I visited a consumer-goods maker that sells small gadgets for the home. They want a self-watering desk planter that behaves like a pet: a small robot that stays put, with a lift-out pot and an animated face that shows what the plant needs. The users are office workers and students who forget to water.

**Volume and price:** 50,000 a year. It is a middle-priced gift, so cost matters, but it must look finished. No fastener may show while it stands.

**Size:** at most 110 mm wide, 130 mm deep and 110 mm high without the plant, and 300 g dry.

**Plant:** root balls up to 50 mm across and 45 mm deep. Plant, wet soil and pebbles weigh 300 g. The user lifts them out by hand to repot.

**Water:** a reserve of at least 75 mL, refilled with the plant in place at up to 30 mL/s. Overfilling must not reach the electronics. It stands in bedrooms too, so watering must be silent.

**Face and senses:** a picture at least 35 mm wide, readable from a desk chair. It must sense soil moisture, water reserve, light, air temperature and humidity, touch and sound, and talk to a phone over 2.4 GHz Wi-Fi.

**Power:** 5 V, 1 A from an ordinary USB-C cable, with a plug body up to 12.35 × 6.5 mm. Away from the cable it must run 48 hours with its night and sleep modes on.

**Handling:** 100 N down on the soil when a hand firms it, 50 N from a finger on the face, 20 N from the plug and 30 N on any control.

**Environment:** indoors, 5 to 35 °C, splashed but never immersed.

The maker has its own press shop, toolroom, electronics line, moulding hall and finishing shop. Outside suppliers cover castings, turned parts, sheet metal, rubber, springs, textiles, packaging, displays and batteries.

The designer's answer:

Sizes are in mm. Heights run from a plane 3.5 above the table, and x and y from the pot's axis, with y to the back.

**1. What decides the layout**

Water and electronics share a body the size of a mug. The worst events are an overfill, a hand pushing 100 N into the soil and a hard press on a control. The plant needs height, and the face needs the front.

**2. Water below the roots, raised by a wick**

A pump would need power, a tube through the wet wall and a quiet mount. A 4 mm polyester felt cord needs none of these. Both its legs hang to z 6, 1 mm above the tank's floor, and it loops through the soil.

A ring-shaped tank round the pot would save height. Its water would stand above the pot's floor, though, and run down the wick into the roots. So the tank lies underneath.

- The pot's underside is at z 25 and its rim at 93.5. Its ears reach 96, which is 99.5 above the table and well inside the 110 allowed.
- Overflow lips at z 23.5 keep standing water off the pot.
- The tank holds about 4,860 mm² × 18.5 mm = 90 mL, less some 10 mL for rounded heels, draft and the two overflow pipes: 80 mL.

**3. Filling, and what happens when it is full**

A funnel of 39 × 17.4 in the back is open from above and narrows to a spout of about 9.8 bore. With 18 mm of head it passes 0.8 × 74 mm² × 0.59 m/s = 35 mL/s.

A level warning alone can't stop a careless pour, so two standpipes of 9 mm bore lead the excess out under the base. They also let air out of the tank. One pipe under a base 1 mm above the table would clear an estimated 16 mL/s, and the other 14 mL/s of a fast pour would spill down the back, over the plug. So a foot of 5 mm lifts the base to 4.5 mm above the table, and each exit is 13 × 4.5 = 58 mm². At 15 mL/s each pipe then needs 19 mm of head:

- Between lip and lid, 3 mm apart: 15 / (0.6 × 83 mm²) = 0.30 m/s, or 5 mm.
- Mouth: 15 / (0.8 × 61 mm²) = 0.31 m/s, or 5 mm.
- Exit: 15 / (0.6 × 58 mm²) = 0.43 m/s, or 9 mm.

At 30 mL/s the spout uses 13 of its 18 mm of head. The water below may therefore rise 5 mm above the spout's end, which is 30 mm above the lower ends of the pipes, before the inlet spills.

Each pipe plugs through an O-ring in a socket on the lower shell's floor, and water that backs up stays out of the case.

**4. One wet column through a dry body**

The tank has no joint below its lid, which is welded on ultrasonically. The pot's well is one piece with the upper shell. Its foot squeezes a 3 mm closed-cell gasket on the lid to 2 mm, 5 mm above the overflow level. The spout enters the lid through an O-ring too. All three O-rings have 1.5 cord in a gap of about 1.2, a squeeze of a fifth.

**5. A seam at the widest line, closed from below**

The body is widest at z 41.5, so both shells leave their moulds freely when split there. Clips would hide as well as screws, but their play would come out of the gasket's 1 mm squeeze.

Four screws go up through hollow towers at (±28.5, ±28), and the tank is a cross that passes between them. The towers' seats at z 68 alone set the height of the head; the seam's lip has 0.4 mm above it.

The 100 N on the soil goes from the pot's floor and rim to the ledge, then the upper shell, towers and foot:

- Pot floor, 1.6 thick and taken as freely supported: 3 × 3.35 × 100 / (8π × 1.6²) = 16 MPa, or some 31 at its holes, against about 40 for ABS.
- Ledge: 100 N / about 90 mm² = 1.1 MPa.
- Each boss end: 25 N / 12 mm² = 2 MPa.

**6. A flat picture behind a curved face**

A seated user's eyes are about 400 above the face and 600 away, or 34° up. The 2-inch display leans back 24°, close enough to read. Its picture is 40.8 × 30.6.

A flat panel set into the skin would leave edges that catch water. A smoked PC window, 1.25 thick, follows the skin instead and is bonded all round. The display then sits about 7 mm behind its middle.

For a 50 N finger, a flat clamped plate gives 3 × 50 / (2π × 1.25²) × 2.4 = 37 MPa, against about 60 for PC. The curvature helps. The carrier has stops 0.5 mm behind the window, beside the display.

**7. Senses that need no hole into the water**

- Soil: two copper foils on the dry side of the well, reached by spring contacts on the main board. They measure through 1.8 of well, 0.24 of air and 1.3 of pot.
- Reserve: two foils on the tank's front.
- Touch: one foil in each cheek.
- Light: a sensor behind an opal light guide in the window.
- Air and sound: one board behind a vent low in the right flank, framed in foam against the warm air inside.

**8. Power, and a button that can't crush its switch**

The 2000 mAh cell (10 × 34 × 52 with its protection board) stands in the right flank. Laid under the tank it would add 10 mm of height and lie where leaks collect. Its broad face is taped to a plate on the lid, and the other can swell outward.

Usable charge is 1800 mAh. A quarter of the time at 95 mA and the rest at 8 mA average 30 mA, which gives 60 hours.

The button presses its switch through a silicone pin of about 4 N/mm. After 0.9 mm its flange meets the rear board's edge. The switch has moved 0.2 by then, so it bears 0.7 × 4 = 2.8 N. Of a 30 N push, 24 N reaches the nearer screw post: 24 × 10 / 10.9 mm³ = 22 MPa, about half of what ABS bears.

**9. Making it at 50,000 a year**

- At some 40 s a shot, one cavity needs about 560 hours a year, so every hard plastic piece is injection-moulded.
- Shells, pot, tank, lid, collar, carrier and button are ABS. Polypropylene is cheaper, but adhesives hold badly on it, and this design bonds its window, collar and foils.
- Shell walls are 2.5 and hidden walls mostly 1.2 to 2. Ribs and bosses have about 0.6° of draft.
- The lower shell needs slides for its rear panel and vent, the upper one for the window's seat, and the carrier for the holes in its feet.
- Foot, gaskets and tapes are die-cut. Foils are blanked from adhesive copper, and those on curved walls are rolled.
- Display, cell, radio module, connectors, switch, wick, O-rings and screws are bought.

**10. Assembly from above, with no lead across the seam**

1. Put the button with its pin, then the rear board, into the lower shell. Drive two screws and plug in the power harness.
2. Stick in the vent membrane, vent gasket, climate board and touch foils.
3. Weld the tank and test it for leaks. Add its foils, well gasket, O-ring and cell tape.
4. Seat the floor's two O-rings, lower the tank, drive its two rear screws and lay the leads in their combs.
5. Build display, light board and main board onto the carrier. Fix it with two long screws that also hold the lid.
6. Plug the leads into the main board. Fit the cell and plug it in last.
7. Stick the soil foils on the well through the window's opening. Bond the light guide into the window, then window and collar to the upper shell. Lower the head, drive four screws and stick on the foot.
8. Thread the wick, drop in the pot and calibrate.

For service, the foot is notched at the four screws and stays on. The head comes off without unplugging anything. The three sensor plugs are alike, so calibration touches each cheek in turn, which shows any swap.

**11. Check against the brief**

- Size: met, 100 × 114 × 99.5.
- Mass: to be weighed. The estimate is 283 g, of which the foot, 5 mm of rubber on 2,750 mm², takes 16.
- Root ball: met. The bore is 56 at the rim and 53 at the floor, with 51 mm of depth above the wick's loop.
- Lifting out 300 g: met by calculation. With the pot's own weight each of its two ears takes about 2 N: 2 × 4.5 / 3.4 mm³ = 3 MPa. Their grip is to be tried by hand.
- Reserve: met, 80 mL.
- Pour of 30 mL/s: met by calculation, 35.
- Overfill: open, and to be tested. Pipes that run full need 19 mm of head and have 30 to hand, but a pipe that draws air passes less: lip and mouth then need 10 mm above z 23.5, and the inlet spills at 9. What the two pipes don't clear backs up round the pot's foot, behind the gasket, and if the pour lasts it spills from the inlet down the back, over the plug. The excess ends on the table. To keep it off the plug, the pipes and their O-rings must become wider.
- Silent watering: met. The wick's flow is to be tested.
- Picture: met, 40.8 wide. Its brightness through the smoked window is to be tested.
- Senses and Wi-Fi: provided. Soil sensing through 3.3 mm is the weakest signal. All to be tested.
- Plug: met, with a recess of 13 × 7.
- 5 V, 1 A: to be tested. The cell charges with 0.5 A and the main board peaks at 0.6 A, so the charger holds its input to 1 A, and charging gives way at the peaks.
- 48 hours: met by calculation, 60. With the face always lit it is 1800 / 95 = 19.
- 100, 50 and 30 N: met by calculation. The window's bond, and a push on its thinner field round the light guide, are to be tested.
- 20 N plug: its solder joints are to be tested.
- 5 to 35 °C: to be tested. While charging in a 35 °C room the rear board may reach 70 to 80 °C. That could warm the cell past 45 °C, the usual limit for charging, so the charger lowers its current as the board warms and stops when the cell's thermistor reads 45 °C. The current has to be found by test, and charging takes longer in a warm room.
- Splashes: to be tested.
- No visible fastener: met.
- Finished look: to be judged on the first mouldings, for sink marks and an even seam.
- Cost: not costed. Tools, pieces and assembly have to be priced before release.

design.py (build123d, millimetres) builds the pieces and their assembly, and ends with product, the parts list, where each made piece names the folder of its shop programs. Its other words: bodies: what moves as one, the first standing still; joins: how the copies of a body hold; joints: a tree, each at 0 in the pose drawn; loose: taken away before the rest moves; flexible: thin and springy; stops: copies that meet at the end of a range; followers: pushed along until they touch; cables: drawn only; order: each copy with the way it comes from, and how far; show: about six seconds of the product at work; comes_out: pulls right out; bends: pressed aside as the other moves; in_place: wound, tied or threaded where it sits; carries: the load of its use; yearly: how many are made in a year; spec: the ratings, loads, sizes and flows of such a product. Part 1 of 2:

FILE: design.py
"""Smart planter robot: a lift-out pot over a wick tank, in a two-piece shell with a screen for a face."""

import math
from functools import cache

from build123d import *


# ---- Skin. Each row is a control point of the profile: z, half width, front, back, fullness in front, fullness behind.
SEAM_Z = 41.5
RIM_Z = 93.5
BASE_Z = 1
HALF_WIDTH = 50
FRONT = 56
TAIL = 58
HEAD = (
    (SEAM_Z, HALF_WIDTH, FRONT, 47.5, 3.2, 3.7),  # the back of the head
    (56, 49.7, 55.5, 47.2, 3.2, 3.7),
    (75, 47.5, 48, 47, 3.2, 3.7),
    (88, 43, 40.5, 41, 2.9, 3),
    (RIM_Z, 31.5, 31.5, 31.5, 2, 2),
)
BOWL = (
    (SEAM_Z, HALF_WIDTH, FRONT, TAIL, 3.2, 3.2),
    (25, 49.6, 55.6, 57.6, 3.2, 3.2),
    (8, 44, 51.5, 54, 3.2, 3.2),
    (2, 42.5, 47, 49, 3, 3),
    (BASE_Z, 33, 39, 41, 3, 3),
)
BAND = tuple((z, half, front, front + TAIL - FRONT, full, full) for z, half, front, _, full, _ in HEAD)
WALL = 2.5
SEAM_GAP = 0.3
LIP_TOP = SEAM_Z + 2
LIP_INSET = 1.35
REBATE_TOP = LIP_TOP + 0.4  # the lip never bottoms: the towers alone set the seam
PLAY = 0.15  # between moulded pieces
DRAFT = 0.6  # on ribs and bosses
CEILING_Z = 90
FLOOR_Z = BASE_Z + WALL
ROOM = 160  # a size that is larger than the whole robot

# ---- Face. FACE leans back with the brow: its x runs across, its y up the window, its z out of it.
LEAN = 24
FACE = Plane((0, 0, 0), x_dir=(1, 0, 0), z_dir=(0, -math.cos(math.radians(LEAN)), math.sin(math.radians(LEAN))))
WINDOW_W = 65
WINDOW_Z = (47.3, 68.5, 90.4)  # sill, widest line and brow
WINDOW_FULL = (3.7, 3.05)  # under and over the widest line
BROW_Y = -35.3
WINDOW_SUNK = 0.2
WINDOW_T = 1.25
WINDOW_PLAY = 0.15
BOND = 0.05
LEDGE_W = 1.5
BROW_R = 0.8
WINDOW_BACK = -31.5  # the openings reach in to here
PATCH = (6.5, 5, 1.6)  # the light sensor's field round its eye: width, height and corners
PATCH_Z = 50.8
PATCH_SUNK = 0.15
EYE_D = 2.2
EYE_Z = 50.4
EYE_PLAY = 0.1  # for the glue
EYE_SLANT = -11
EYE_L = 3.2
EYE_FLANGE_D = 4.6
EYE_FLANGE_Z = -2.5  # its back

# ---- Pot
POT_BORE = 56
POT_H = 71
POT_RIM_D = 60
POT_RIM_H = 2
POT_WALL = 1.3
POT_FLOOR = 1.6
POT_TAPER = 1.25
POT_HEEL_R = 4
EAR_H = 2.5
EAR_SPAN = 65
EAR_W = 13
EAR_T = 1.3
POT_Z = RIM_Z + EAR_H - POT_H
LEDGE_Z = RIM_Z - POT_RIM_H
POT_DRAIN_D = 3
POT_DRAIN_R = 17
WICK_D = 4
WICK_HOLE_D = 3.6  # squeezes the wick
WICK_X = 7
WICK_Z = 6

# ---- Well, which hangs from the mouth of the upper shell
MOUTH_D = POT_RIM_D + 0.6
MOUTH_R = 0.5
RELIEF_R = 31.7
RELIEF_W = 15
RELIEF_RAMP = 30  # degrees from the upright, at each end
WELL_R = POT_BORE / 2 + POT_WALL + 0.2
WELL_WALL = 1.5  # at the top; it thickens toward the gasket
AIR_NOTCH = (4, 0.6)  # width and depth: air passes under the pot's rim

# ---- Screws: ST2.2 x 8 and x 9.5, thread-forming
SCREW_D = 2.2
SCREW_L = 8
LONG_SCREW_L = 9.5
SCREW_HEAD_D = 4.2
SCREW_HEAD_H = 1.8
PILOT_D = 1.8
CLEAR_D = 2.5
BOSS_D = 4.6
SEAT_T = 1.6  # under a screw's head
LEAD_IN = 0.3
TIP_ROOM = 0.7  # under a screw's tip
HEAD_PILOT_L = 15  # it cores the boss out, so that the skin over it doesn't sink

# ---- Towers: they rise from the lower shell, dry and clear of the tank, and are screwed to bosses in the upper shell
TOWER_X = 28.5
TOWER_Y = 28
TOWERS = [(x, y) for y in (-TOWER_Y, TOWER_Y) for x in (-TOWER_X, TOWER_X)]
TOWER_D = 7.7  # at the top
TOWER_BORE = 5.3  # at the screw's head
TOWER_TOP = 68
TOWER_DRAFT = 0.55
SOCKET_H = 2
RIB_T = 1.2

# ---- Tank and lid. The tank is a cross between the towers, and hangs from its lid.
TANK_LEFT = 42
TANK_RIGHT = 37
TANK_FRONT = 47.7
TANK_BACK = 33.5
TANK_NOTCH_R = 4.7  # round each tower
TANK_CORNERS = (14.5, 8, 4.5)  # front, sides and back
TANK_HEEL_R = 14  # in front and at the sides, where the bowl closes in
TANK_EDGE_R = 3
TANK_WALL = 1.2
TANK_DRAFT = 1
TANK_Z = FLOOR_Z + 0.3
TANK_TOP = 26.5
CHANNEL_W = 22.4
CHANNEL_Z = 22.6  # its underside at the far end
CHANNEL_R = 2.5
CHANNEL_FALL = 11
FULL_Z = POT_Z - 1.5  # the overflows' lips: the tank holds 80 mL, and water never stays in the pot or at the well's gasket
OVERFLOWS = [(-31, y) for y in (-9.5, 9.5)]  # two standpipes that run out under the base, and let the air out
OVERFLOW_BORE = 9
OVERFLOW_D = OVERFLOW_BORE + 2 * TANK_WALL
OVERFLOW_Z = 2  # its lower end
OVERFLOW_PLAY = 0.4  # round and over its socket, in the tank's floor
OVERFLOW_SOCKET_TOP = 7.5  # the socket stands on the lower shell's floor, and has the diameters of the inlet's neck
OVERFLOW_GROOVE_Z = (4.5, 6.6)  # an O-ring keeps water that backs up under the base out of the case
LID_T = 2
DECK_Z = TANK_TOP + LID_T
LID_EAR_W = 6.4
LID_FRONT_SCREWS = [(x, -41) for x in (-31.5, 31.5)]  # they hold the carrier too
LID_BACK_SCREWS = [(x, 32) for x in (-37, 37)]
LID_PILOT_L = 10
GASKET_D = (56.6, 62.6)
GASKET_T = 3  # closed-cell foam, adhesive below
GASKET_SEAT_H = 1.5
WELL_Z = DECK_Z + GASKET_T * 2 / 3  # the well squeezes its gasket by a third
DIRECTOR = (0.6, 0.15, 0.35)  # foot, crest and height of the ridge that melts in the ultrasonic weld; nothing stands on the lid over it
COMB_SLOT = 1.1
POWER_COMBS = [(-36, y) for y in (-8, 8)]
POWER_COMB_H = 6
CHEEK_COMBS = [(x, -35.2) for x in (-27, 27)]  # under the main board's edge
LEVEL_COMB = (16, -40)
SENSOR_COMB_H = 2.4

# ---- Fill collar, and the scoop in the back of the head that makes room for its inlet
BAND_Y = -13
BAND_TOP = 46
BAND_SLANT = 3
SCOOP_Y = 36.2
SCOOP_R = 44
SCOOP_DRAFT = 1
SCOOP_BLEND = 4
DAM_TOP = 48
DAM_T = 1.1
GUTTER = (74, 0.8, 1.5)  # length, depth and rim of the tray round the inlet
FUNNEL = (39, 17.4, 45.8)  # length, width and centre of the inlet
FUNNEL_BACK = (39.4, 20, 45.1)  # the same under the deck
FUNNEL_Z = 34.3
SPOUT_Y = 42.3
SPOUT_D = 12  # takes an O-ring 12 x 1.5
SPOUT_BORE = 9.8  # passes 35 mL/s
SPOUT_Z = 27.5
SPOUT_NOSE = (1.2, 14)  # length and angle of the lead-in for the O-ring
NECK_MOUTH = (0.4, 1.2)  # width and depth of the lead-in for the O-ring
ORING_CORD = 1.5
NECK_BORE = SPOUT_D + 1.6 * ORING_CORD
NECK_D = 17
NECK_TOP = 33.5
GROOVE_Z = (29.5, 31.6)

# ---- Foot, drains, vent
FOOT = (32, 38, 40, 3)  # half width, front, back, fullness
FOOT_W = 15
FOOT_TOP = 1.5
FOOT_T = 5  # it lifts the base 4.5 off the table, so that the overflows run out freely
RAISE = FOOT_T - FOOT_TOP  # all heights here run from a plane that lies this far above the table
FOOT_NOTCH_D = 7.5  # at each tower
DRAINS = [(x, y) for y in (-41, 43) for x in (-6, 6)]
DRAIN_D = 2
VENT_Z = 17.5  # low on the flank, away from the warm boards
VENT_D = 1.6
VENT_PITCH = 2.7
MEMBRANE_D = 10
MEMBRANE_T = 0.3
VENT_GASKET = (18, 17, 2)  # shuts the climate chip and the microphone in with the vent
VENT_GASKET_W = 3

# ---- Rear panel, button and USB-C port
PANEL_Y = 51.8
PANEL_T = 1.5
PANEL_W = 34
PANEL_TOP = 19.6
PANEL_SILL = 12  # its back is flat down to here
PORT_X = 9  # the socket is this far to the left, the button to the right
USB_SHELL = (8.94, 3.26, 6.8)  # USB Type-C receptacle
USB_MOUTH = (8.34, 2.56, 6.2)  # USB Type-C receptacle
USB_SET_BACK = 0.45  # behind the panel
USB_RECESS = (13, 7, 0.4)  # USB Type-C: room for the plug's body, which stops 0.45 from the mouth
USB_SEAL = (1, 1)  # thickness and length of the ring on the socket's nose
USB_PLAY = 0.75 * USB_SEAL[0]  # the opening squeezes the ring by a quarter
BUTTON = (8.4, 4.2)
BUTTON_SLEEVE = (1.1, 2.4)  # wall and length: it guides the button, and water that runs down the panel goes round it
BUTTON_PROUD = 1.2  # of its sleeve
BUTTON_FLANGE = 0.9
BUTTON_LIP = 0.8
BUTTON_PLAY = 0.15
BUTTON_TRAVEL = 0.9  # then its flange lies on the rear board's edge; the switch clicks at 0.6
BUTTON_BACK = PANEL_Y - PANEL_T - BUTTON_FLANGE
PIN_D = 2  # the silicone pin gives 4 N/mm, so the switch never bears more than 4 N
PIN_L = 4.5
PIN_OUT = 1.4  # of the button's back
PIN_GRIP = 1.5
SWITCH_TRAVEL = 0.2
SWITCH = (4.5, 2.6, 3.3)  # side-push tactile switch
PLUNGER = (2, 0.8, 1.2)

# ---- Display and carrier
DISPLAY = (47.8, 34.6, 2.1)  # 2-inch IPS module, with its flat tail on the right-hand short edge
DISPLAY_ACTIVE = (40.8, 30.6)
DISPLAY_X = 2  # the driver's ledge lies to the right
DISPLAY_LOW = 25.5
DISPLAY_Z = 62.1  # its back, on FACE
TAPE_T = 0.5
TAPE_W = 3.5
TAPE_R = 1.5
CARRIER_T = 1.6
CARRIER_W = 57.6
CARRIER_HIGH = 53  # on FACE
TAPE = (DISPLAY[0] - 2, CARRIER_HIGH - DISPLAY_LOW - 2)
PLATE_Z = DISPLAY_Z - TAPE_T
APRON_Y = -45.8
SHELF = (24, 6)
CARRIER_FOOT = (25, 34.2, -37.5)  # its inner edge, outer edge and heel
CARRIER_FOOT_T = 1.7
GUSSET_H = 8.5
RAIL_L = (25, 6)  # the right one ends under the display's tail
BUMPER = (1.5, 4.5, 70.8)  # width, height and level of the stops that take a knock before the display's glass does
BUMPER_X = 27.6
BUMPER_GAP = 0.5
TAIL_NOTCH = (56, 68)  # heights between which the display's tail folds round the plate
WIRE_NOTCH = (3, 2)  # open below, for the level electrodes' lead

# ---- Cell: 103450 pouch, 3.7 V, 2000 mAh. Its broad face is taped to a plate on the lid, and it is free to swell outward.
CELL = (52, 10, 34)  # with its protection board
CELL_TAPE = (38, 28, 0.5)
CELL_PAD = (46, 6, 2)  # on its top edge
CELL_PLATE = (40, 1.5, 31)  # length, thickness at the foot and height
CELL_PLATE_X = GASKET_D[1] / 2
CELL_GUSSETS = (-18, 18)
CELL_SHELF = (33.4, 42)  # from and to
CRADLE_H = 12
CRADLE_T = 1.5
CRADLE_PLAY = 0.75  # at each end of the cell
KEEPERS = (-13, 13)  # two ribs in the upper shell, which bear on the pad
KEEPER_Z = DECK_Z + CELL[2] + 0.75 * CELL_PAD[2]

# ---- Boards, each with its frame in the robot and the places (x, y, turn) of the parts that are pieces of their own
BOARD_T = 1
BOARD_R = 1.5
BOARD_HOLE_D = 2.4
MAIN_SIZE = (58, 31)
MAIN = Plane((0, -37, 47), x_dir=(-1, 0, 0), z_dir=(0, 1, 0))
MAIN_NOTCH = (20.5, 7)  # the display's tail comes in through this corner
MAIN_HOLES = [(x, -11.5) for x in (-9.5, 9.5)]
MAIN_RESTS = [(x, 5) for x in (-24, 24)]
RADIO_AT = (22.4, 3.1, -90)
TAIL_SOCKET_AT = (-15, 3.4, 180)
CLIMATE_AT = (-25.6, 1.5, -90)
LIGHT_AT = (0, -11.6, 0)
POWER_IN_AT = (21.4, -11.2, 90)
SENSORS_AT = [(16, -11.2, 90), (-21.4, -11.2, -90), (-16, -11.2, -90)]  # left cheek, right cheek, level
CONTACTS_AT = [(x, 11, 0) for x in (-4.5, 4.5)]  # ground and soil
RADIO = (18, 25.5, 3.1)  # ESP32-S3-WROOM-1
TAIL_SOCKET = (9.1, 5.6, 2)  # 12 ways at 0.5 pitch
PITCH = 1  # JST SH
SOCKET_Y = (1.7, -2.6)  # JST SH, back and mouth
SOCKET_T = 2.9  # JST SH
PLUG_L = (3.3, 1.7)  # JST SH, inside and outside its socket
PLUG_GRIP = 0.05  # JST SH, friction lock
UPRIGHT = Location((0, -1, SOCKET_Y[0]), (-90, 0, 0))  # JST SH, top entry: the same mouth, turned up
CONTACT = (2.5, 6, 0.15)  # spring contact: width, length of its foot and strip
CONTACT_H = 5.9  # free it stands 7 high; it is drawn 0.3 into the electrode that it presses on
CONTACT_R = 1

REAR_SIZE = (50, 15.6)
REAR = Plane((0, PANEL_Y - PANEL_T - 0.2 - REAR_SIZE[1] / 2, 13))
REAR_CORNER = (9, 4)
REAR_NOTCH = (12, REAR.origin.Y + REAR_SIZE[1] / 2 - BUTTON_BACK + BUTTON_TRAVEL)  # its edge is the button's stop
REAR_HOLES = [(x, -4.3) for x in (-15, 15)]
PORT_Z = REAR.origin.Z + BOARD_T + USB_SHELL[1] / 2
USB_AT = (-PORT_X, PANEL_Y - USB_SET_BACK - USB_SHELL[2] / 2 - REAR.origin.Y, 180)
SWITCH_AT = (PORT_X, BUTTON_BACK - PIN_OUT - PLUNGER[1] - SWITCH[1] / 2 - REAR.origin.Y, 180)
POWER_OUT_AT = (-21.4, -2.6, 90)
CELL_AT = (21.4, -2.6, -90)

CLIMATE_STRIP = 3  # for the lead, in front of the gasket
CLIMATE_WIRES = [(-(VENT_GASKET[0] + CLIMATE_STRIP) / 2, 7 - 1.8 * k) for k in range(6)]
CLIMATE_PLAY = 0.3  # between the two ribs that place it
LIGHT_SIZE = (24, 8.4)
LIGHT_T = 0.8
LIGHT = Plane(FACE.from_local_coords((0, 23.1, 65)), x_dir=FACE.x_dir, z_dir=FACE.z_dir)
LIGHT_SENSOR_AT = (0, 2.3, 0)
LIGHT_WIRES = [(4.2 + 1.8 * k, -1.9) for k in range(4)]

# ---- Copper foils
FOIL_T = 0.1
FOIL_R = 2
FOIL_LEG = 1  # stays straight at the end of a rolled foil
TOUCH_FOIL = (20, 11)
CHEEK_Z = 34.5
LAND_DEPTH = 0.2
SOIL_FOIL = (36, 26)  # degrees round the well and height
SOIL_TURNS = (-23, 23)  # from the front: the sensing electrode and its ground
SOIL_Z = 65
LEVEL_FOIL = (8, 8.6, 65)  # width, straight length and degrees round the tank's heel
LEVEL_X = (-5, 5)  # the ground and the sensing electrode

UP = (Align.CENTER, Align.CENTER, Align.MIN)
DOWN = (Align.CENTER, Align.CENTER, Align.MAX)


def tan(degrees):
    return math.tan(math.radians(degrees))


def on_profile(rows, t):
    """The row at t, from 0 at the seam to 1 at the far end, on the Bezier curve that the rows control."""
    last = len(rows) - 1
    weights = [math.comb(last, k) * (1 - t) ** (last - k) * t**k for k in range(last + 1)]
    return [sum(w * size for w, size in zip(weights, column)) for column in zip(*rows)]


def under_skin(rows, column, t, inset):
    """Height and reach of the point that lies inset under the flank (1), front (2) or back (3) at t."""
    here, ahead = on_profile(rows, t), on_profile(rows, t + 1e-5)
    rise, run = ahead[0] - here[0], ahead[column] - here[column]
    step = inset / math.hypot(rise, run)
    return here[0] + step * run * math.copysign(1, rise), here[column] - step * abs(rise)


def t_at(rows, column, z, inset):
    low, high = -0.2, 1.15
    for _ in range(40):
        t = (low + high) / 2
        short = (under_skin(rows, column, t, inset)[0] - z) * (rows[-1][0] - rows[0][0]) < 0
        low, high = (t, high) if short else (low, t)
    return t


def sizes_at(rows, z, inset=0):
    """Half width, front, back and both fullnesses of the level section at z."""
    ts = [t_at(rows, column, z, inset) for column in (1, 2, 3)]
    reaches = [under_skin(rows, column, t, inset)[1] for column, t in zip((1, 2, 3), ts)]
    return (*reaches, *on_profile(rows, ts[0])[4:])


def squircle(half, front, back, full, full_back=None):
    """A closed curve between an ellipse (fullness 2) and a rectangle."""
    count, points = 48, []
    for k in range(count):
        angle = math.pi / 2 + 2 * math.pi * k / count
        c, s = math.cos(angle), math.sin(angle)
        power = (full_back or full) if s > 0 else full
        reach = (abs(c) ** power + abs(s) ** power) ** (-1 / power)
        points.append(Vector(half * reach * c, (back if s > 0 else front) * reach * s))
    return Face(Wire([Edge.make_spline(points, periodic=True, parameters=list(range(count + 1)))]))


def section(rows, z, inset=0):
    return Pos(0, 0, z) * squircle(*sizes_at(rows, z, inset))


@cache
def skin(rows, start, end, inset=0, count=15):
    """The solid inside the skin, or inset under it, between two heights."""
    first, last = (t_at(rows, 1, z, inset) for z in (start, end))
    levels = [under_skin(rows, 1, first + (last - first) * k / (count - 1), inset)[0] for k in range(count)]
    return Solid.make_loft([section(rows, z, inset).outer_wire() for z in sorted(levels)])


def land(rows, column, outward, z, height):
    """The plane of a flat land on the inside of the wall; its z points into the robot."""
    low, high = (Vector(*outward) * (sizes_at(rows, level, WALL)[column - 1] - LAND_DEPTH) + Vector(0, 0, level) for level in (z - height / 2, z + height / 2))
    across = Vector(*outward).cross(Vector(0, 0, 1))
    return Plane((low + high) / 2, x_dir=across, z_dir=across.cross(high - low))


TOUCH_LANDS = [land(BOWL, 1, (side, 0, 0), CHEEK_Z, TOUCH_FOIL[1]) for side in (-1, 1)]
VENT_LAND = land(BOWL, 1, (1, 0, 0), VENT_Z, VENT_GASKET[1])
CLIMATE = Plane(VENT_LAND.offset(VENT_GASKET[2] + BOARD_T).origin, x_dir=(0, 1, 0), z_dir=-VENT_LAND.z_dir)


def taper(d, h, angle=DRAFT):
    """A round pin, d across at z = 0, that grows by its draft up to h (down, if h is negative)."""
    far = d / 2 + abs(h) * tan(angle)
    return Solid.make_cone(d / 2, far, abs(h), Plane((0, 0, 0), z_dir=(0, 0, h)))


def pilot(depth):
    """The cored hole for a thread-forming screw, with its lead-in, from z = 0 down."""
    with BuildPart() as hole:
        add(taper(PILOT_D, -depth, -DRAFT))
        Cone(PILOT_D / 2, PILOT_D / 2 + LEAD_IN, LEAD_IN, align=DOWN)
    return hole.part


def oring_seat(floor, top):
    """The bore that an O-ring lies in, with its lead-in, between two heights."""
    width, depth = NECK_MOUTH
    with BuildPart() as bore:
        with Locations((0, 0, floor)):
            add(taper(NECK_BORE - 0.02, top - floor))
        with Locations((0, 0, top)):
            Cone(NECK_BORE / 2, NECK_BORE / 2 + width, depth, align=DOWN)
    return bore.part


def spigot(tip, shoulder):
    """What passes down through an O-ring, with its lead-in, between two heights."""
    nose, angle = SPOUT_NOSE
    with BuildPart() as pin:
        with Locations((0, 0, tip + nose)):
            add(taper(SPOUT_D - 0.04, shoulder - tip - nose))
            add(taper(SPOUT_D - 0.04, -nose, -angle))
    return pin.part


def window_prism(inset, draft=LEAN, front=-FRONT - 4):
    """The window's outline, drawn out of the face; along the brow it rises with the draft."""
    sill, middle, brow = WINDOW_Z
    with BuildPart() as prism:
        outlines = [squircle(WINDOW_W / 2 - inset, middle - sill - inset, brow - middle - inset + (BROW_Y - y) * tan(draft), *WINDOW_FULL) for y in (WINDOW_BACK, front)]
        loft([Plane.XZ.offset(-y) * Pos(0, middle) * outline for y, outline in zip((WINDOW_BACK, front), outlines)], ruled=True)
    return prism.part


def behind_band(y, top):
    """All that lies behind the collar's slanted ends and under the height top."""
    with BuildPart() as room:
        with BuildSketch(Plane.YZ):
            Polygon((y - SEAM_Z * tan(BAND_SLANT), 0), (ROOM / 2, 0), (ROOM / 2, top), (y + (top - SEAM_Z) * tan(BAND_SLANT), top), align=None)
        extrude(amount=ROOM / 2, both=True)
    return room.part


def well_radius(z):
    return WELL_R - (LEDGE_Z - z) * tan(POT_TAPER)


def well_outside(z):
    return WELL_R + WELL_WALL - (LEDGE_Z - z) * tan(DRAFT)


def scoop(inset=0, draft=SCOOP_DRAFT):
    """The room that the scoop takes out of the head, or that and inset more."""
    low = SEAM_Z - 2
    radii = [SCOOP_R + inset + (z - BAND_TOP) * tan(draft) for z in (low, RIM_Z + 2)]
    return Solid.make_cone(*radii, RIM_Z + 2 - low, Plane((0, SCOOP_Y + SCOOP_R, low)))


@cache
def rebate():
    """The room for the lower shell's lip, and all that lies under the seam."""
    with BuildPart() as room:
        Box(ROOM, ROOM, SEAM_Z + SEAM_GAP / 2, align=UP)
        loft([section(BAND, z, LIP_INSET - PLAY) for z in (SEAM_Z, REBATE_TOP)], ruled=True)
    return room.part


def reliefs():
    """The room for the pot's ears: concentric with the mouth, with a ramp at each end that turns the pot home."""
    with BuildPart() as room:
        with BuildSketch(Plane.YZ):
            with Locations((0, LEDGE_Z)):
                Trapezoid(RELIEF_W + 2 * EAR_W * tan(RELIEF_RAMP), EAR_W, 90 - RELIEF_RAMP, rotation=180, align=(Align.CENTER, Align.MAX))
        extrude(amount=ROOM / 2, both=True)
        Cylinder(RELIEF_R, ROOM, align=UP, mode=Mode.INTERSECT)
    return room.part


@cache
def upper_outside():
    """The upper shell as a solid block: skin, scoop, window recess and the well's bore."""
    ledge = glass(WINDOW_SUNK + WINDOW_T + BOND)
    recess = window_prism(0) - ledge
    mouth = MOUTH_D / 2
    with BuildPart() as body:
        add(skin(HEAD, SEAM_Z - 0.5, RIM_Z))
        add(scoop(), mode=Mode.SUBTRACT)
        fillet(body.faces().filter_by(GeomType.CONE).edges().filter_by(GeomType.CIRCLE, reverse=True), SCOOP_BLEND)
        add(recess, mode=Mode.SUBTRACT)
        brow = max(body.faces(), key=lambda face: face.area).inner_wires()[0]
        fillet(brow.edges(), BROW_R)
        add(window_prism(LEDGE_W), mode=Mode.SUBTRACT)
        with Locations((0, 0, WELL_Z)):
            Cylinder(WELL_R + 2 * WELL_WALL, SEAM_Z - WELL_Z, align=UP)
        with BuildSketch(Plane.XZ) as bore:
            Polygon((0, WELL_Z), (well_radius(WELL_Z), WELL_Z), (WELL_R, LEDGE_Z), (mouth, LEDGE_Z), (mouth, RIM_Z), (mouth + 1, RIM_Z), (mouth + 1, RIM_Z + 1), (0, RIM_Z + 1), align=None)
            fillet(bore.vertices().sort_by_distance((mouth, RIM_Z, 0))[0], MOUTH_R)
        revolve(axis=Axis.Z, mode=Mode.SUBTRACT)
        add(reliefs(), mode=Mode.SUBTRACT)
        with BuildSketch(Plane.XY.offset(LEDGE_Z)):
            Rectangle(MOUTH_D + 0.6, AIR_NOTCH[0])
        extrude(amount=-AIR_NOTCH[1], taper=5, mode=Mode.SUBTRACT)
    return body.part


@cache
def upper_inside():
    """The hollow of the upper shell, round its well, bosses and ribs."""
    foot = well_outside(WELL_Z)
    with BuildPart() as hollow:
        add(skin(HEAD, SEAM_Z - 1, CEILING_Z, WALL))
        add(scoop(WALL), mode=Mode.SUBTRACT)
        add(rebate())
        add(behind_band(BAND_Y - PLAY, BAND_TOP))
        with BuildSketch(Plane.XZ):  # the well; the chamfer at its foot lifts the soil contacts
            Polygon((0, WELL_Z), (foot - LEAD_IN, WELL_Z), (well_outside(WELL_Z + 1), WELL_Z + 1), (well_outside(RIM_Z), RIM_Z), (0, RIM_Z), align=None)
        revolve(axis=Axis.Z, mode=Mode.SUBTRACT)
        with BuildSketch(Plane.XY.offset(TOWER_TOP + SOCKET_H + 0.5)):  # a rib ties each boss to the wall
            with Locations(*[(x + math.copysign(7, x), y) for x, y in TOWERS]):
                Rectangle(14, RIB_T)
        extrude(amount=RIM_Z - TOWER_TOP, taper=-DRAFT, mode=Mode.SUBTRACT)
        with BuildSketch(Plane.XY.offset(KEEPER_Z)):
            with Locations(*[(CELL_SHELF[1], y) for y in KEEPERS]):
                Rectangle(15, RIB_T)
        extrude(amount=RIM_Z - KEEPER_Z, taper=-DRAFT, mode=Mode.SUBTRACT)
        with Locations(*[(x, y, TOWER_TOP) for x, y in TOWERS]):
            add(taper(BOSS_D, RIM_Z - TOWER_TOP), mode=Mode.SUBTRACT)
            add(pilot(HEAD_PILOT_L), rotation=(180, 0, 0))
    return hollow.part


def make_upper_shell():
    with BuildPart() as shell:
        add(upper_outside())
        add(upper_inside(), mode=Mode.SUBTRACT)
    return shell.part


def foot_ring(play=0):
    half, front, back, full = FOOT
    outer, inner = (squircle(half - by, front - by, back - by, full) for by in (-play, FOOT_W + play))
    return outer - inner


REAR_PANEL = Plane((0, PANEL_Y, 0), x_dir=(-1, 0, 0), z_dir=(0, 1, 0))


@cache
def lip_and_towers():
    """What stands over the seam on the lower shell, as a solid: the lip, and stock for each tower."""
    with BuildPart() as body:
        loft([section(BAND, z, LIP_INSET) for z in (SEAM_Z - 1, LIP_TOP)], ruled=True)
        with Locations(*[(x, y, SEAM_Z) for x, y in TOWERS]):
            Cylinder(TOWER_D / 2 + 1, TOWER_TOP + SOCKET_H + 1 - SEAM_Z, align=UP)
    return body.part


@cache
def lower_outside():
    """The lower shell as a solid block: skin, lip, and all that is sunk into it from outside."""
    wall, length = BUTTON_SLEEVE
    hole = [size + 2 * BUTTON_PLAY for size in BUTTON]
    with BuildPart() as body:
        add(skin(BOWL, SEAM_Z - SEAM_GAP / 2, BASE_Z))
        add(lip_and_towers())
        extrude(foot_ring(0.2), FOOT_TOP, dir=(0, 0, 1), mode=Mode.SUBTRACT)
        with Locations(*[(x, y, TOWER_TOP - SEAT_T) for x, y in TOWERS]):
            add(taper(TOWER_BORE, SEAT_T - TOWER_TOP, TOWER_DRAFT), mode=Mode.SUBTRACT)
            Cylinder(CLEAR_D / 2, SEAT_T + 1, align=UP, mode=Mode.SUBTRACT)
        with Locations(*DRAINS):
            Cylinder(DRAIN_D / 2, FLOOR_Z + 3, align=UP, mode=Mode.SUBTRACT)
        with Locations(*[(x, y, OVERFLOW_GROOVE_Z[0]) for x, y in OVERFLOWS]):
            add(taper(SPOUT_D + 2 * PLAY, -OVERFLOW_GROOVE_Z[0]), mode=Mode.SUBTRACT)
        with BuildSketch(REAR_PANEL):
            RectangleRounded(PANEL_W, 2 * PANEL_TOP, 3.5)
        extrude(amount=10, taper=-3, mode=Mode.SUBTRACT)
        with BuildSketch(REAR_PANEL.offset(length)):  # the button's sleeve hangs from the brow
            with Locations((-PORT_X, PORT_Z - hole[1] / 2 - wall)):
                RectangleRounded(hole[0] + 2 * wall, 3 * hole[1], hole[1] / 2 + wall, align=(Align.CENTER, Align.MIN))
        sleeve = extrude(amount=-length - PANEL_T, taper=-2, mode=Mode.PRIVATE)
        add(split(sleeve, bisect_by=Plane.XY.offset(PANEL_TOP + 1), keep=Keep.BOTTOM, mode=Mode.PRIVATE))
        with BuildSketch(REAR_PANEL):
            with Locations((PORT_X, PORT_Z)):
                RectangleRounded(*USB_RECESS[:2], 1.5)
        extrude(amount=-USB_RECESS[2], taper=3, mode=Mode.SUBTRACT)
        with BuildSketch(REAR_PANEL):
            with Locations((PORT_X, PORT_Z)):
                SlotOverall(USB_SHELL[0] + 2 * USB_PLAY, USB_SHELL[1] + 2 * USB_PLAY)
        extrude(amount=-PANEL_T - 0.4, mode=Mode.SUBTRACT)
        with BuildSketch(REAR_PANEL.offset(-PANEL_T - 0.4)):
            with Locations((-PORT_X, PORT_Z)):
                SlotOverall(*hole)
        extrude(amount=10, taper=-DRAFT, mode=Mode.SUBTRACT)
        with BuildSketch(Plane((VENT_LAND.origin.X - 2, 0, VENT_Z), x_dir=(0, 1, 0), z_dir=(1, 0, 0))):
            Circle(VENT_D / 2)
            with PolarLocations(VENT_PITCH, 6):
                Circle(VENT_D / 2)
        extrude(amount=WALL + 5, taper=-DRAFT, mode=Mode.SUBTRACT)
    return body.part


@cache
def lower_inside():
    """The hollow of the lower shell, round its towers, bosses, lands and the rear panel."""
    panel_back, panel_w = PANEL_Y - PANEL_T, PANEL_W + 2 * PANEL_T + 1
    with BuildPart() as hollow:
        add(skin(BOWL, LIP_TOP + 0.5, FLOOR_Z, WALL))
        with Locations(VENT_LAND, *TOUCH_LANDS):
            Box(60, 50, 5, align=DOWN, mode=Mode.SUBTRACT)
        with Locations(*[(x, y, SEAM_Z - 1) for x, y in TOWERS]):
            Cylinder(TOWER_D / 2 + 2, TOWER_TOP + SOCKET_H + 3 - SEAM_Z, align=UP)
        with Locations(*[(x, y, TOWER_TOP + SOCKET_H) for x, y in TOWERS]):
            add(taper(TOWER_D, -TOWER_TOP - SOCKET_H, TOWER_DRAFT), mode=Mode.SUBTRACT)
        with Locations(*[(x, y, TOWER_TOP) for x, y in TOWERS]):
            add(taper(BOSS_D + 2 * PLAY, SOCKET_H + 0.5, 12))
        with Locations(*[(x, y, TANK_TOP) for x, y in LID_FRONT_SCREWS + LID_BACK_SCREWS]):
            add(taper(BOSS_D, -TANK_TOP), mode=Mode.SUBTRACT)
            add(pilot(LID_PILOT_L))
        with Locations(*[(x, y, OVERFLOW_SOCKET_TOP) for x, y in OVERFLOWS]):
            add(taper(NECK_D, -OVERFLOW_SOCKET_TOP), mode=Mode.SUBTRACT)
        for place in OVERFLOWS:
            add(Pos(*place) * oring_seat(OVERFLOW_GROOVE_Z[0], OVERFLOW_SOCKET_TOP))
        with BuildSketch(Plane.XY.offset(PANEL_SILL)):  # room for the rear board's corner and the button's flange
            with Locations((0, panel_back - 2.5)):
                Rectangle(PANEL_W + 2, 5)
        extrude(amount=PORT_Z - PANEL_SILL + 2, taper=-2 * DRAFT)
        with BuildSketch(Plane.XY.offset(PORT_Z)) as panel:
            with Locations((0, panel_back + 5)):
                Rectangle(panel_w, 10)
        extrude(panel.sketch, PANEL_TOP + PANEL_T + 0.2 - PORT_Z, taper=DRAFT, mode=Mode.SUBTRACT)
        extrude(panel.sketch, -PORT_Z, taper=-DRAFT, mode=Mode.SUBTRACT)
        with Locations(*[REAR.from_local_coords((x, y, 0)) for x, y in REAR_HOLES]):
            add(taper(BOSS_D, -REAR.origin.Z), mode=Mode.SUBTRACT)
            add(pilot(SCREW_L - BOARD_T + TIP_ROOM))
        with BuildSketch(REAR):  # a rib under the board, between socket and switch
            with Locations((0, REAR_SIZE[1] / 2 - 1)):
                Rectangle(RIB_T, 12)
        extrude(amount=-REAR.origin.Z, taper=-DRAFT, mode=Mode.SUBTRACT)
        with BuildSketch(Plane.XY.offset(VENT_Z)):  # two ribs place the climate board and its gasket
            reach = VENT_GASKET[0] / 2 + CLIMATE_PLAY + RIB_T / 2
            with Locations(*[(CLIMATE.origin.X + 3.5, y) for y in (-reach - CLIMATE_STRIP, reach)]):
                Rectangle(5, RIB_T)
        extrude(amount=-VENT_Z, taper=-DRAFT, mode=Mode.SUBTRACT)
    return hollow.part


def make_lower_shell():
    with BuildPart() as shell:
        add(lower_outside())
        add(lower_inside(), mode=Mode.SUBTRACT)
    return shell.part


def glass(inset):
    return skin(HEAD, SEAM_Z, RIM_Z - 0.5 - inset, inset)


def eye_hole():
    with BuildPart() as hole:
        with BuildSketch(Plane.XZ.offset(FRONT)):
            with Locations((0, EYE_Z)):
                Circle(EYE_D / 2 + EYE_PLAY)
        extrude(amount=-2 * EYE_L)
    return hole.part


@cache
def patch():
    """The shallow field round the light sensor's eye, and the room in front of it."""
    floor = glass(WINDOW_SUNK + PATCH_SUNK)
    with BuildPart() as field:
        with BuildSketch(Plane.XZ.offset(FRONT)):
            with Locations((0, PATCH_Z)):
                RectangleRounded(*PATCH)
        extrude(amount=-2 * EYE_L)
        add(floor, mode=Mode.SUBTRACT)
    return field.part


def make_window():
    with BuildPart() as window:
        add(window_prism(WINDOW_PLAY))
        add(glass(WINDOW_SUNK), mode=Mode.INTERSECT)
        add(glass(WINDOW_SUNK + WINDOW_T), mode=Mode.SUBTRACT)
        add(patch(), mode=Mode.SUBTRACT)
        add(eye_hole(), mode=Mode.SUBTRACT)
    return window.part


def make_light_guide():
    """Its tip is at the origin; tip and flange slant like the window, and the flange's flat clears the ledge."""
    tip = Plane.XY.rotated((EYE_SLANT, 0, 0))
    with BuildPart() as guide:
        with BuildSketch(Plane.XY.offset(EYE_FLANGE_Z)):
            Circle(EYE_FLANGE_D / 2)
            split(bisect_by=Plane.XZ.offset(EYE_D / 2 + 0.2), keep=Keep.BOTTOM)
        extrude(amount=EYE_L)
        split(bisect_by=tip.offset(-WINDOW_T - BOND), keep=Keep.BOTTOM)
        Cylinder(EYE_D / 2, 2 * EYE_L)
        split(bisect_by=tip, keep=Keep.BOTTOM)
    return guide.part


def make_inner_pot():
    bore, rim, tip, top = POT_BORE / 2, POT_RIM_D / 2, EAR_SPAN / 2, RIM_Z + EAR_H
    outer = bore + POT_WALL
    with BuildPart() as pot:
        with BuildSketch(Plane.XZ):
            with BuildLine():
                crest = CenterArc((tip - EAR_T / 2, top - EAR_T / 2), EAR_T / 2, -25, 180)
                root = Polyline((bore + 0.6, RIM_Z), (bore + 0.6, LEDGE_Z + 0.5), (rim - 0.2, LEDGE_Z + 0.5))
                TangentArc(crest @ 1, root @ 0, tangent=crest % 1)
                TangentArc(crest @ 0, root @ 1, tangent=-(crest % 0))
            make_face()
        revolve(axis=Axis.Z)
        with BuildSketch(Plane.XY.offset(LEDGE_Z)):
            with GridLocations(EAR_SPAN - EAR_W / 1.5 + 0.4, 0, 2, 1):
                Ellipse(EAR_W / 3, EAR_W / 2)
        extrude(amount=EAR_H + POT_RIM_H, mode=Mode.INTERSECT)
        with BuildSketch(Plane.XZ) as wall:
            heel = (outer - (RIM_Z - POT_Z) * tan(POT_TAPER), POT_Z)
            inner_heel = (bore - (RIM_Z - POT_Z - POT_FLOOR) * tan(POT_TAPER), POT_Z + POT_FLOOR)
            Polygon((0, POT_Z), heel, (outer - POT_RIM_H * tan(POT_TAPER), LEDGE_Z), (rim, LEDGE_Z), (rim, RIM_Z), (bore, RIM_Z), inner_heel, (0, POT_Z + POT_FLOOR), align=None)
            for corner, radius in ((heel, POT_HEEL_R), (inner_heel, POT_HEEL_R - POT_WALL), ((rim, RIM_Z), 0.4), ((bore, RIM_Z), 0.4)):
                fillet(wall.vertices().sort_by_distance((*corner, 0))[0], radius)
        revolve(axis=Axis.Z)
        with BuildSketch(Plane.XY.offset(POT_Z)):
            with PolarLocations(POT_DRAIN_R, 8, start_angle=22.5):
                Circle(POT_DRAIN_D / 2)
            with GridLocations(2 * WICK_X, 0, 2, 1):
                Circle(WICK_HOLE_D / 2)
        extrude(amount=POT_FLOOR, mode=Mode.SUBTRACT)
    return pot.part


def make_wick():
    top = POT_Z + POT_FLOOR + WICK_X
    with BuildPart() as wick:
        with BuildLine(Plane.XZ) as path:
            Line((-WICK_X, WICK_Z), (-WICK_X, top))
            ThreePointArc((-WICK_X, top), (0, top + WICK_X), (WICK_X, top))
            Line((WICK_X, top), (WICK_X, WICK_Z))
        with BuildSketch(Plane((-WICK_X, 0, WICK_Z))):
            Circle(WICK_D / 2)
        sweep(path=path.line)
    return wick.part


def funnel(mouth, top, d, bottom):
    """From an oval (length, width, centre) at top down to the spout's circle."""
    length, width, centre = mouth
    with BuildPart() as body:
        with BuildSketch(Plane((0, SPOUT_Y, bottom))):
            Circle(d / 2)
        with BuildSketch(Plane((0, centre, top))):
            Ellipse(length / 2, width / 2)
        loft(ruled=True)
    return body.part


@cache
def collar_outside():
    """The fill collar as a solid, closed ring: band, dam, gutter and inlet."""
    length, depth, rim = GUTTER
    inner = WALL + PLAY + DAM_T
    with BuildPart() as dam:
        extrude(section(HEAD, DAM_TOP, WALL + PLAY), DAM_TOP - LIP_TOP - 1, dir=(0, 0, -1))
        add(scoop(WALL + PLAY), mode=Mode.SUBTRACT)
    with BuildPart() as opening:
        loft([Pos(0, 0, z - DAM_TOP) * section(HEAD, DAM_TOP, inner - more) for z, more in ((LIP_TOP - 0.5, 0), (DAM_TOP + 0.5, 0.1))], ruled=True)
        add(scoop(inner, -SCOOP_DRAFT), mode=Mode.SUBTRACT)
    with BuildSketch() as gutter:
        add(squircle(*sizes_at(HEAD, BAND_TOP, -0.4)))
        with Locations((0, SCOOP_Y + SCOOP_R)):
            Circle(SCOOP_R - 0.4, mode=Mode.SUBTRACT)
        head = gutter.sketch
        add(squircle(*sizes_at(BAND, BAND_TOP, rim)), mode=Mode.REPLACE)
        Rectangle(length, ROOM, align=(Align.CENTER, Align.MIN), mode=Mode.INTERSECT)
        add(head, mode=Mode.SUBTRACT)
    with BuildPart() as body:
        add(skin(BAND, SEAM_Z - 0.5, BAND_TOP, count=4))
        add(dam.part)
        with Locations((0, SPOUT_Y, SPOUT_Z)):
            Box(FUNNEL[0] + 4, NECK_D + 9, SEAM_Z - SPOUT_Z, align=UP)
        add(opening.part, mode=Mode.SUBTRACT)
        extrude(Pos(0, 0, BAND_TOP - depth) * gutter.sketch, 2 * depth, dir=(0, 0, 1), mode=Mode.SUBTRACT)
        add(funnel(FUNNEL, BAND_TOP, SPOUT_BORE + 0.2, FUNNEL_Z + 0.7), mode=Mode.SUBTRACT)
        with Locations((0, SPOUT_Y, FUNNEL_Z + 0.7)):
            add(taper(SPOUT_BORE + 0.2, SPOUT_Z - FUNNEL_Z - 1.2, -1), mode=Mode.SUBTRACT)
    return body.part


@cache
def collar_inside():
    """The room under the fill collar, round its funnel and spout."""
    shoulder = NECK_BORE - 2 * PLAY
    with BuildPart() as hollow:
        add(rebate())
        add(funnel(FUNNEL_BACK, REBATE_TOP + 0.1, shoulder + 0.1, FUNNEL_Z), mode=Mode.SUBTRACT)
        with Locations((0, SPOUT_Y, GROOVE_Z[1])):
            add(taper(shoulder - 0.05, FUNNEL_Z - GROOVE_Z[1]), mode=Mode.SUBTRACT)
        add(Pos(0, SPOUT_Y) * spigot(SPOUT_Z, GROOVE_Z[1]), mode=Mode.SUBTRACT)
    return hollow.part


def make_fill_collar():
    with BuildPart() as collar:
        add(collar_outside())
        add(collar_inside(), mode=Mode.SUBTRACT)
        add(behind_band(BAND_Y, DAM_TOP + 1), mode=Mode.INTERSECT)
    return collar.part


def tank_plan(inset=0):
    x, y = TOWER_X - TANK_NOTCH_R - inset, TOWER_Y - TANK_NOTCH_R - inset
    front, side, back = (radius - inset for radius in TANK_CORNERS)
    corners = []
    for way, reach in ((1, TANK_RIGHT - inset), (-1, TANK_LEFT - inset)):
        notch = TANK_NOTCH_R + inset
        half = [(x, inset - TANK_FRONT, front), (x, -y, notch), (reach, -y, side), (reach, y, side), (x, y, notch), (x, TANK_BACK - inset, back)]
        corners += [(way * across, along, radius) for across, along, radius in half[::way]]
    with BuildSketch() as plan:
        Polygon(*[corner[:2] for corner in corners], align=None)
        for across, along, radius in corners:
            fillet(plan.vertices().sort_by_distance((across, along, 0))[0], radius)
    return Pos(0, 0, TANK_TOP) * plan.sketch


def channel_plan(inset=0):
    with BuildSketch() as plan:
        with Locations((0, SPOUT_Y)):
            Circle(CHANNEL_W / 2 - inset)
            Rectangle(CHANNEL_W - 2 * inset, SPOUT_Y - TANK_BACK + 2 * TANK_EDGE_R, align=(Align.CENTER, Align.MAX))
    return Pos(0, 0, TANK_TOP) * plan.sketch


HEEL_Z = TANK_Z + TANK_HEEL_R * (1 - math.sin(math.radians(TANK_DRAFT)))

def heel(plane, reach, inset):
    """What the heel's round takes off the wall that stands reach from the axis, toward the plane's -x."""
    foot = (inset - reach + (TANK_TOP - TANK_Z - inset) * tan(TANK_DRAFT), TANK_Z + inset)
    with BuildPart() as corner:
        with BuildSketch(plane) as profile:
            Polygon((inset - reach, TANK_TOP), foot, (0, foot[1]), (0, 0), (-ROOM, 0), (-ROOM, TANK_TOP), align=None)
            fillet(profile.vertices().sort_by_distance((*foot, 0))[0], TANK_HEEL_R - inset)
        extrude(amount=ROOM / 2, both=True)
    return corner.part


@cache
def tank_body(inset=0):
    """The tub with its inlet channel, as a solid."""
    floor = Plane((0, SPOUT_Y + CHANNEL_W / 2, CHANNEL_Z + inset)).rotated((CHANNEL_FALL, 0, 0))
    with BuildPart() as channel:
        extrude(channel_plan(inset), TANK_TOP - CHANNEL_Z + 8, dir=(0, 0, -1), taper=TANK_DRAFT)
        split(bisect_by=floor, keep=Keep.TOP)
        fillet(channel.faces().filter_by(floor).edges(), CHANNEL_R - inset)
    with BuildPart() as tub:
        extrude(tank_plan(inset), TANK_TOP - TANK_Z - inset, dir=(0, 0, -1))
        draft(tub.faces().filter_by(Plane.XY, reverse=True), Plane.XY.offset(TANK_TOP), -TANK_DRAFT)
        fillet(tub.edges().group_by(Axis.Z)[0], TANK_EDGE_R - inset)
        for plane, reach in ((Plane.YZ, TANK_FRONT), (Plane.XZ, TANK_LEFT), (Plane.XZ.rotated((0, 0, 180)), TANK_RIGHT)):
            add(heel(plane, reach, inset), mode=Mode.SUBTRACT)
        add(channel.part)
    return tub.part


def director():
    """The ridge along the middle of the tank's rim."""
    foot, crest, height = DIRECTOR
    with BuildPart() as ridge:
        for side, mode in ((-1, Mode.ADD), (1, Mode.SUBTRACT)):
            for plan in (tank_plan, channel_plan):
                loft([Pos(0, 0, z) * plan((TANK_WALL + side * width) / 2) for z, width in ((0, foot), (height, crest))], ruled=True, mode=mode)
    return ridge.part


def overflow_bore(place):
    return Pos(*place, FULL_Z) * taper(OVERFLOW_BORE - 0.2, OVERFLOW_Z - FULL_Z)


def make_tank():
    pocket, roof, shoulder = NECK_D + 2 * OVERFLOW_PLAY, OVERFLOW_SOCKET_TOP + OVERFLOW_PLAY, OVERFLOW_GROOVE_Z[1]
    with BuildPart() as water:  # the floor steps up over the overflows' sockets
        add(tank_body(TANK_WALL))
        with Locations(*[(x, y, roof + TANK_WALL) for x, y in OVERFLOWS]):
            add(taper(pocket + 2 * TANK_WALL, -roof), mode=Mode.SUBTRACT)
    with BuildPart() as tank:
        add(tank_body())
        add(water.part, mode=Mode.SUBTRACT)
        add(director())
        with Locations(*[(x, y, roof) for x, y in OVERFLOWS]):
            add(taper(pocket, -roof), mode=Mode.SUBTRACT)
            add(taper(OVERFLOW_D, FULL_Z - roof, -DRAFT))
        with Locations(*[(x, y, shoulder) for x, y in OVERFLOWS]):  # it keeps the O-ring on its seat
            add(taper(NECK_BORE - 4 * PLAY, roof + TANK_WALL / 2 - shoulder))
        for place in OVERFLOWS:
            add(Pos(*place) * spigot(OVERFLOW_Z, shoulder))
            add(overflow_bore(place), mode=Mode.SUBTRACT)
    return tank.part


def make_tank_lid():
    hole, seat = (d / 2 for d in GASKET_D)
    length, thick, high = CELL_PLATE
    cradle = CELL[0] / 2 + CRADLE_PLAY
    shelf_x, shelf_w = sum(CELL_SHELF) / 2, CELL_SHELF[1] - CELL_SHELF[0]
    drop = Pos(0, 0, -TANK_TOP)
    with BuildPart() as lid:
        with BuildSketch(Plane.XY.offset(TANK_TOP)):
            add(drop * tank_plan())
            add(drop * channel_plan())
            with Locations((shelf_x, 0)):
                RectangleRounded(shelf_w, 2 * (cradle + CRADLE_T + 0.5), 0.5)
                Rectangle(2 * shelf_w, 2 * (TOWER_Y - TANK_NOTCH_R) - 1, align=(Align.MAX, Align.CENTER))
            for x, y in LID_FRONT_SCREWS:
                SlotCenterPoint((0, y), (x, y), LID_EAR_W)
            with Locations((0, CHEEK_COMBS[1][1] + COMB_SLOT / 2 + RIB_T + 0.3)):
                RectangleRounded(2 * CHEEK_COMBS[1][0] + 5, LID_EAR_W, 1, align=(Align.CENTER, Align.MAX))
            for x, y in LID_BACK_SCREWS:
                SlotCenterPoint((x, y / 2), (x, y), LID_EAR_W)
            Circle(hole, mode=Mode.SUBTRACT)
            with Locations(*LID_FRONT_SCREWS, *LID_BACK_SCREWS):
                Circle(CLEAR_D / 2, mode=Mode.SUBTRACT)
        extrude(amount=LID_T)
        with BuildSketch(Plane.XY.offset(TANK_TOP)):  # the lip that locates it in the tank for welding
            add(drop * tank_plan(TANK_WALL + PLAY))
            add(drop * tank_plan(TANK_WALL + PLAY + RIB_T), mode=Mode.SUBTRACT)
            with Locations((0, TANK_BACK)):
                Rectangle(CHANNEL_W, 2 * TANK_EDGE_R + 2, mode=Mode.SUBTRACT)
        extrude(amount=-1.2)
        with BuildSketch(Plane.XY.offset(DECK_Z)):  # the gasket's seat, tied to the neck
            Circle(seat + RIB_T)
            Rectangle(NECK_D / 2, SPOUT_Y - NECK_BORE / 2, align=(Align.CENTER, Align.MIN))
            Circle(seat, mode=Mode.SUBTRACT)
        extrude(amount=GASKET_SEAT_H)
        with BuildSketch(Plane.XY.offset(DECK_Z)):  # the plate that carries the cell, and keeps the well off it
            with Locations((CELL_PLATE_X + thick / 2 + 0.1, 0)):
                Rectangle(thick, length)
        extrude(amount=high, taper=TOWER_DRAFT)
        with BuildSketch(Plane.XY.offset(DECK_Z)):
            with Locations(*[(CELL_PLATE_X - 1, y) for y in CELL_GUSSETS]):
                Rectangle(3.6, thick)
        extrude(amount=high - 8, taper=DRAFT)
        with BuildSketch(Plane.XY.offset(DECK_Z)):  # a stop at each end of the cell
            with Locations(*[(shelf_x, side * (cradle + CRADLE_T / 2)) for side in (-1, 1)]):
                RectangleRounded(shelf_w - 1, CRADLE_T, 0.6)
        extrude(amount=CRADLE_H, taper=DRAFT)
        for places, turn, height in ((POWER_COMBS, 0, POWER_COMB_H), (CHEEK_COMBS, 90, SENSOR_COMB_H), ([LEVEL_COMB], 0, SENSOR_COMB_H)):  # combs that hold the leads
            with BuildSketch(Plane.XY.offset(DECK_Z)):
                with Locations(*[Location(place, turn) for place in places]):
                    with GridLocations(COMB_SLOT + RIB_T, 0, 2, 1):
                        Rectangle(RIB_T, 3)
            extrude(amount=height, taper=DRAFT)
        with Locations((0, SPOUT_Y, DECK_Z)):
            add(taper(NECK_D, NECK_TOP - DECK_Z, -DRAFT))
        with Locations((0, SPOUT_Y, TANK_TOP)):
            add(taper(SPOUT_D + 2 * PLAY, GROOVE_Z[0] - TANK_TOP, 1), mode=Mode.SUBTRACT)
        add(Pos(0, SPOUT_Y) * oring_seat(GROOVE_Z[0], NECK_TOP), mode=Mode.SUBTRACT)
    return lid.part


def on_face(y, z):
    """A point of FACE's middle plane, as the robot's y and z."""
    point = FACE.from_local_coords((0, y, z))
    return point.Y, point.Z


SHELF_TOP = on_face(DISPLAY_LOW, DISPLAY_Z)[1]
APRON = Plane.XZ.offset(-APRON_Y)


def plate_y(z, back=0):
    """Where the carrier's leaning plate is at the height z; back goes into its thickness."""
    return z * tan(LEAN) - (PLATE_Z - back) / math.cos(math.radians(LEAN))


def knee_z(y, back=0):
    return (y - plate_y(0, back)) / tan(LEAN)


def window_y(x, z):
    """Where the window's inner face is."""
    half, front, _, full, _ = sizes_at(HEAD, z, WINDOW_SUNK + WINDOW_T)
    return -front * (1 - (x / half) ** full) ** (1 / full)


def shelf_core():
    """The hollow of the shelf, which opens at the right for the light board's wires."""
    with BuildPart() as hollow:
        with BuildSketch(APRON.offset(-CARRIER_T)):
            with Locations((0, SHELF_TOP - SHELF[1] / 2)):
                Rectangle(SHELF[0] - 2 * RIB_T, SHELF[1] - 2 * RIB_T)
        whole = extrude(amount=10, taper=DRAFT)
        split(bisect_by=LIGHT.offset(-RIB_T), keep=Keep.BOTTOM)
        opening = split(whole, bisect_by=Plane.YZ.offset(LIGHT_WIRES[0][0] - 1.2), keep=Keep.TOP, mode=Mode.PRIVATE)
        add(split(opening, bisect_by=LIGHT, keep=Keep.BOTTOM, mode=Mode.PRIVATE))
    return hollow.part


def make_carrier():
    back, top = APRON_Y + CARRIER_T, on_face(CARRIER_HIGH, PLATE_Z)[1]
    with BuildPart() as carrier:
        with BuildSketch(APRON.offset(-CARRIER_T / 2)):  # the display stands on this shelf, and the light board lies on its front
            with Locations((0, SHELF_TOP - SHELF[1] / 2)):
                Rectangle(*SHELF)
        extrude(amount=8, taper=DRAFT)
        split(bisect_by=LIGHT, keep=Keep.BOTTOM)
        with BuildSketch(Plane.YZ):
            Polygon((APRON_Y, DECK_Z), (back, DECK_Z), (back, knee_z(back, CARRIER_T)), (plate_y(top, CARRIER_T), top), (plate_y(top), top), (APRON_Y, knee_z(APRON_Y)), align=None)
        extrude(amount=CARRIER_W / 2, both=True)
        with BuildSketch(FACE.offset(PLATE_Z)):  # rails beside the display
            for side, length in zip((-1, 1), RAIL_L):
                with Locations((DISPLAY_X + side * (DISPLAY[0] / 2 + PLAY + RIB_T / 2), DISPLAY_LOW + 1)):
                    Rectangle(RIB_T, length, align=(Align.CENTER, Align.MIN))
        extrude(amount=2, dir=(0, -1, 0), taper=2)
        wide, high, level = BUMPER
        crown = level + high / 2
        with BuildSketch(Plane.XZ.offset(-window_y(BUMPER_X + wide / 2, crown) - BUMPER_GAP)):  # two stops toward the window
            with GridLocations(2 * BUMPER_X, 0, 2, 1):
                with Locations((0, level)):
                    Rectangle(wide, high)
        stops = extrude(amount=-8, taper=-DRAFT, mode=Mode.PRIVATE)
        add(split(stops, bisect_by=FACE.offset(PLATE_Z - CARRIER_T / 2), keep=Keep.TOP, mode=Mode.PRIVATE))
        with BuildSketch(Plane.XZ.offset(well_outside(crown) + BUMPER_GAP)):  # and one toward the well
            with Locations((0, level)):
                Rectangle(RIB_T, high)
        stop = extrude(amount=8, taper=-DRAFT, mode=Mode.PRIVATE)
        add(split(stop, bisect_by=FACE.offset(PLATE_Z - CARRIER_T / 2), keep=Keep.BOTTOM, mode=Mode.PRIVATE))
        add(shelf_core(), mode=Mode.SUBTRACT)
        with BuildSketch(APRON):
            with Locations((DISPLAY_X + DISPLAY[0] / 2, TAIL_NOTCH[0])):
                Rectangle(CARRIER_W, TAIL_NOTCH[1] - TAIL_NOTCH[0], align=(Align.MIN, Align.MIN))
            with Locations((LEVEL_COMB[0], DECK_Z)):
                RectangleRounded(WIRE_NOTCH[0], 2 * WIRE_NOTCH[1], 1)
        extrude(amount=-12, mode=Mode.SUBTRACT)
        with Locations(*[MAIN.location * Pos(x, y) for x, y in MAIN_HOLES]):
            add(taper(BOSS_D, back - MAIN.origin.Y))
            add(pilot(SCREW_L - BOARD_T + TIP_ROOM), mode=Mode.SUBTRACT)
        with BuildSketch(MAIN):  # the board's upper half rests on two ribs
            with Locations(*MAIN_RESTS):
                Rectangle(RIB_T, 3)
        ribs = extrude(amount=-8, taper=-DRAFT, mode=Mode.PRIVATE)
        add(split(ribs, bisect_by=FACE.offset(PLATE_Z - CARRIER_T / 2), keep=Keep.BOTTOM, mode=Mode.PRIVATE))
        inner, outer, end = CARRIER_FOOT
        with BuildSketch(Plane.XZ.offset(-back)):
            with GridLocations(inner + outer, 0, 2, 1):
                with Locations((0, DECK_Z)):
                    Rectangle(outer - inner, 2 * (CARRIER_FOOT_T + (LID_FRONT_SCREWS[0][1] - back) * tan(DRAFT)))
        feet = extrude(amount=back - end, taper=DRAFT, mode=Mode.PRIVATE)
        add(split(feet, bisect_by=Plane.XY.offset(DECK_Z), keep=Keep.TOP, mode=Mode.PRIVATE))
        with BuildSketch(Plane.XZ.offset(-back)):  # a gusset on each foot
            with GridLocations(CARRIER_W - RIB_T, 0, 2, 1):
                with Locations((0, DECK_Z + 1)):
                    Rectangle(RIB_T, GUSSET_H, align=(Align.CENTER, Align.MIN))
        gussets = extrude(amount=back - end + 0.5, taper=DRAFT, mode=Mode.PRIVATE)
        add(split(gussets, bisect_by=Plane((0, back, DECK_Z + GUSSET_H)).rotated((-45, 0, 0)), keep=Keep.BOTTOM, mode=Mode.PRIVATE))
        with Locations(*[(x, y, DECK_Z) for x, y in LID_FRONT_SCREWS]):
            Cylinder(CLEAR_D / 2, 2 * CARRIER_FOOT_T, align=UP, mode=Mode.SUBTRACT)
    return carrier.part


def make_button():
    """The flange bears on z = 0; the cap stands above it."""
    seat = PIN_L - PIN_OUT
    with BuildPart() as button:
        with BuildSketch():
            SlotOverall(*BUTTON)
        extrude(amount=PANEL_T + BUTTON_SLEEVE[1] + BUTTON_PROUD, taper=DRAFT)
        fillet(button.edges().group_by(Axis.Z)[-1], 0.5)
        with BuildSketch():
            SlotOverall(BUTTON[0] + 2 * BUTTON_LIP, BUTTON[1] + 2 * BUTTON_LIP)
        extrude(amount=-BUTTON_FLANGE)
        with Locations((0, 0, -BUTTON_FLANGE)):  # the pin is gripped at its far end only
            Cylinder(PIN_D / 2 - 0.05, seat, align=UP, mode=Mode.SUBTRACT)
            add(taper(PIN_D + 0.5, seat - PIN_GRIP, -4), mode=Mode.SUBTRACT)
            with GridLocations(5.4, 0, 2, 1):
                add(taper(1.2, seat, -DRAFT), mode=Mode.SUBTRACT)
    return button.part


def make_foot():
    with BuildPart() as foot:
        extrude(foot_ring(), FOOT_T, dir=(0, 0, 1))
        with Locations(*TOWERS):  # the driver reaches the screws beside it
            Cylinder(FOOT_NOTCH_D / 2, FOOT_T, align=UP, mode=Mode.SUBTRACT)
        with Locations(*OVERFLOWS):
            Cylinder(OVERFLOW_D / 2 + 1, FOOT_T, align=UP, mode=Mode.SUBTRACT)
    return foot.part


def make_well_gasket():
    with BuildPart() as gasket:
        with BuildSketch():
            Circle(GASKET_D[1] / 2)
            Circle(GASKET_D[0] / 2, mode=Mode.SUBTRACT)
        extrude(amount=GASKET_T)
    return gasket.part


def make_display_gasket():
    with BuildPart() as gasket:
        with BuildSketch():
            RectangleRounded(*TAPE, TAPE_R)
            RectangleRounded(TAPE[0] - 2 * TAPE_W, TAPE[1] - 2 * TAPE_W, TAPE_R, mode=Mode.SUBTRACT)
        extrude(amount=TAPE_T)
    return gasket.part


def make_vent_gasket():
    width, height, thickness = VENT_GASKET
    with BuildPart() as gasket:
        with BuildSketch():
            RectangleRounded(width, height, TAPE_R)
            RectangleRounded(width - 2 * VENT_GASKET_W, height - 2 * VENT_GASKET_W, TAPE_R, mode=Mode.SUBTRACT)
        extrude(amount=thickness)
    return gasket.part


def make_cell_tape():
    with BuildPart() as tape:
        with BuildSketch():
            RectangleRounded(*CELL_TAPE[:2], TAPE_R)
        extrude(amount=CELL_TAPE[2])
    return tape.part


def make_cell_pad():
    with BuildPart() as pad:
        with BuildSketch():
            RectangleRounded(*CELL_PAD[:2], TAPE_R)
        extrude(amount=CELL_PAD[2])
    return pad.part


def make_touch_foil():
    with BuildPart() as foil:
        with BuildSketch():
            RectangleRounded(*TOUCH_FOIL, FOIL_R)
        extrude(amount=FOIL_T)
    return foil.part


SOIL_R = round(well_outside(SOIL_Z) + 0.03, 2)
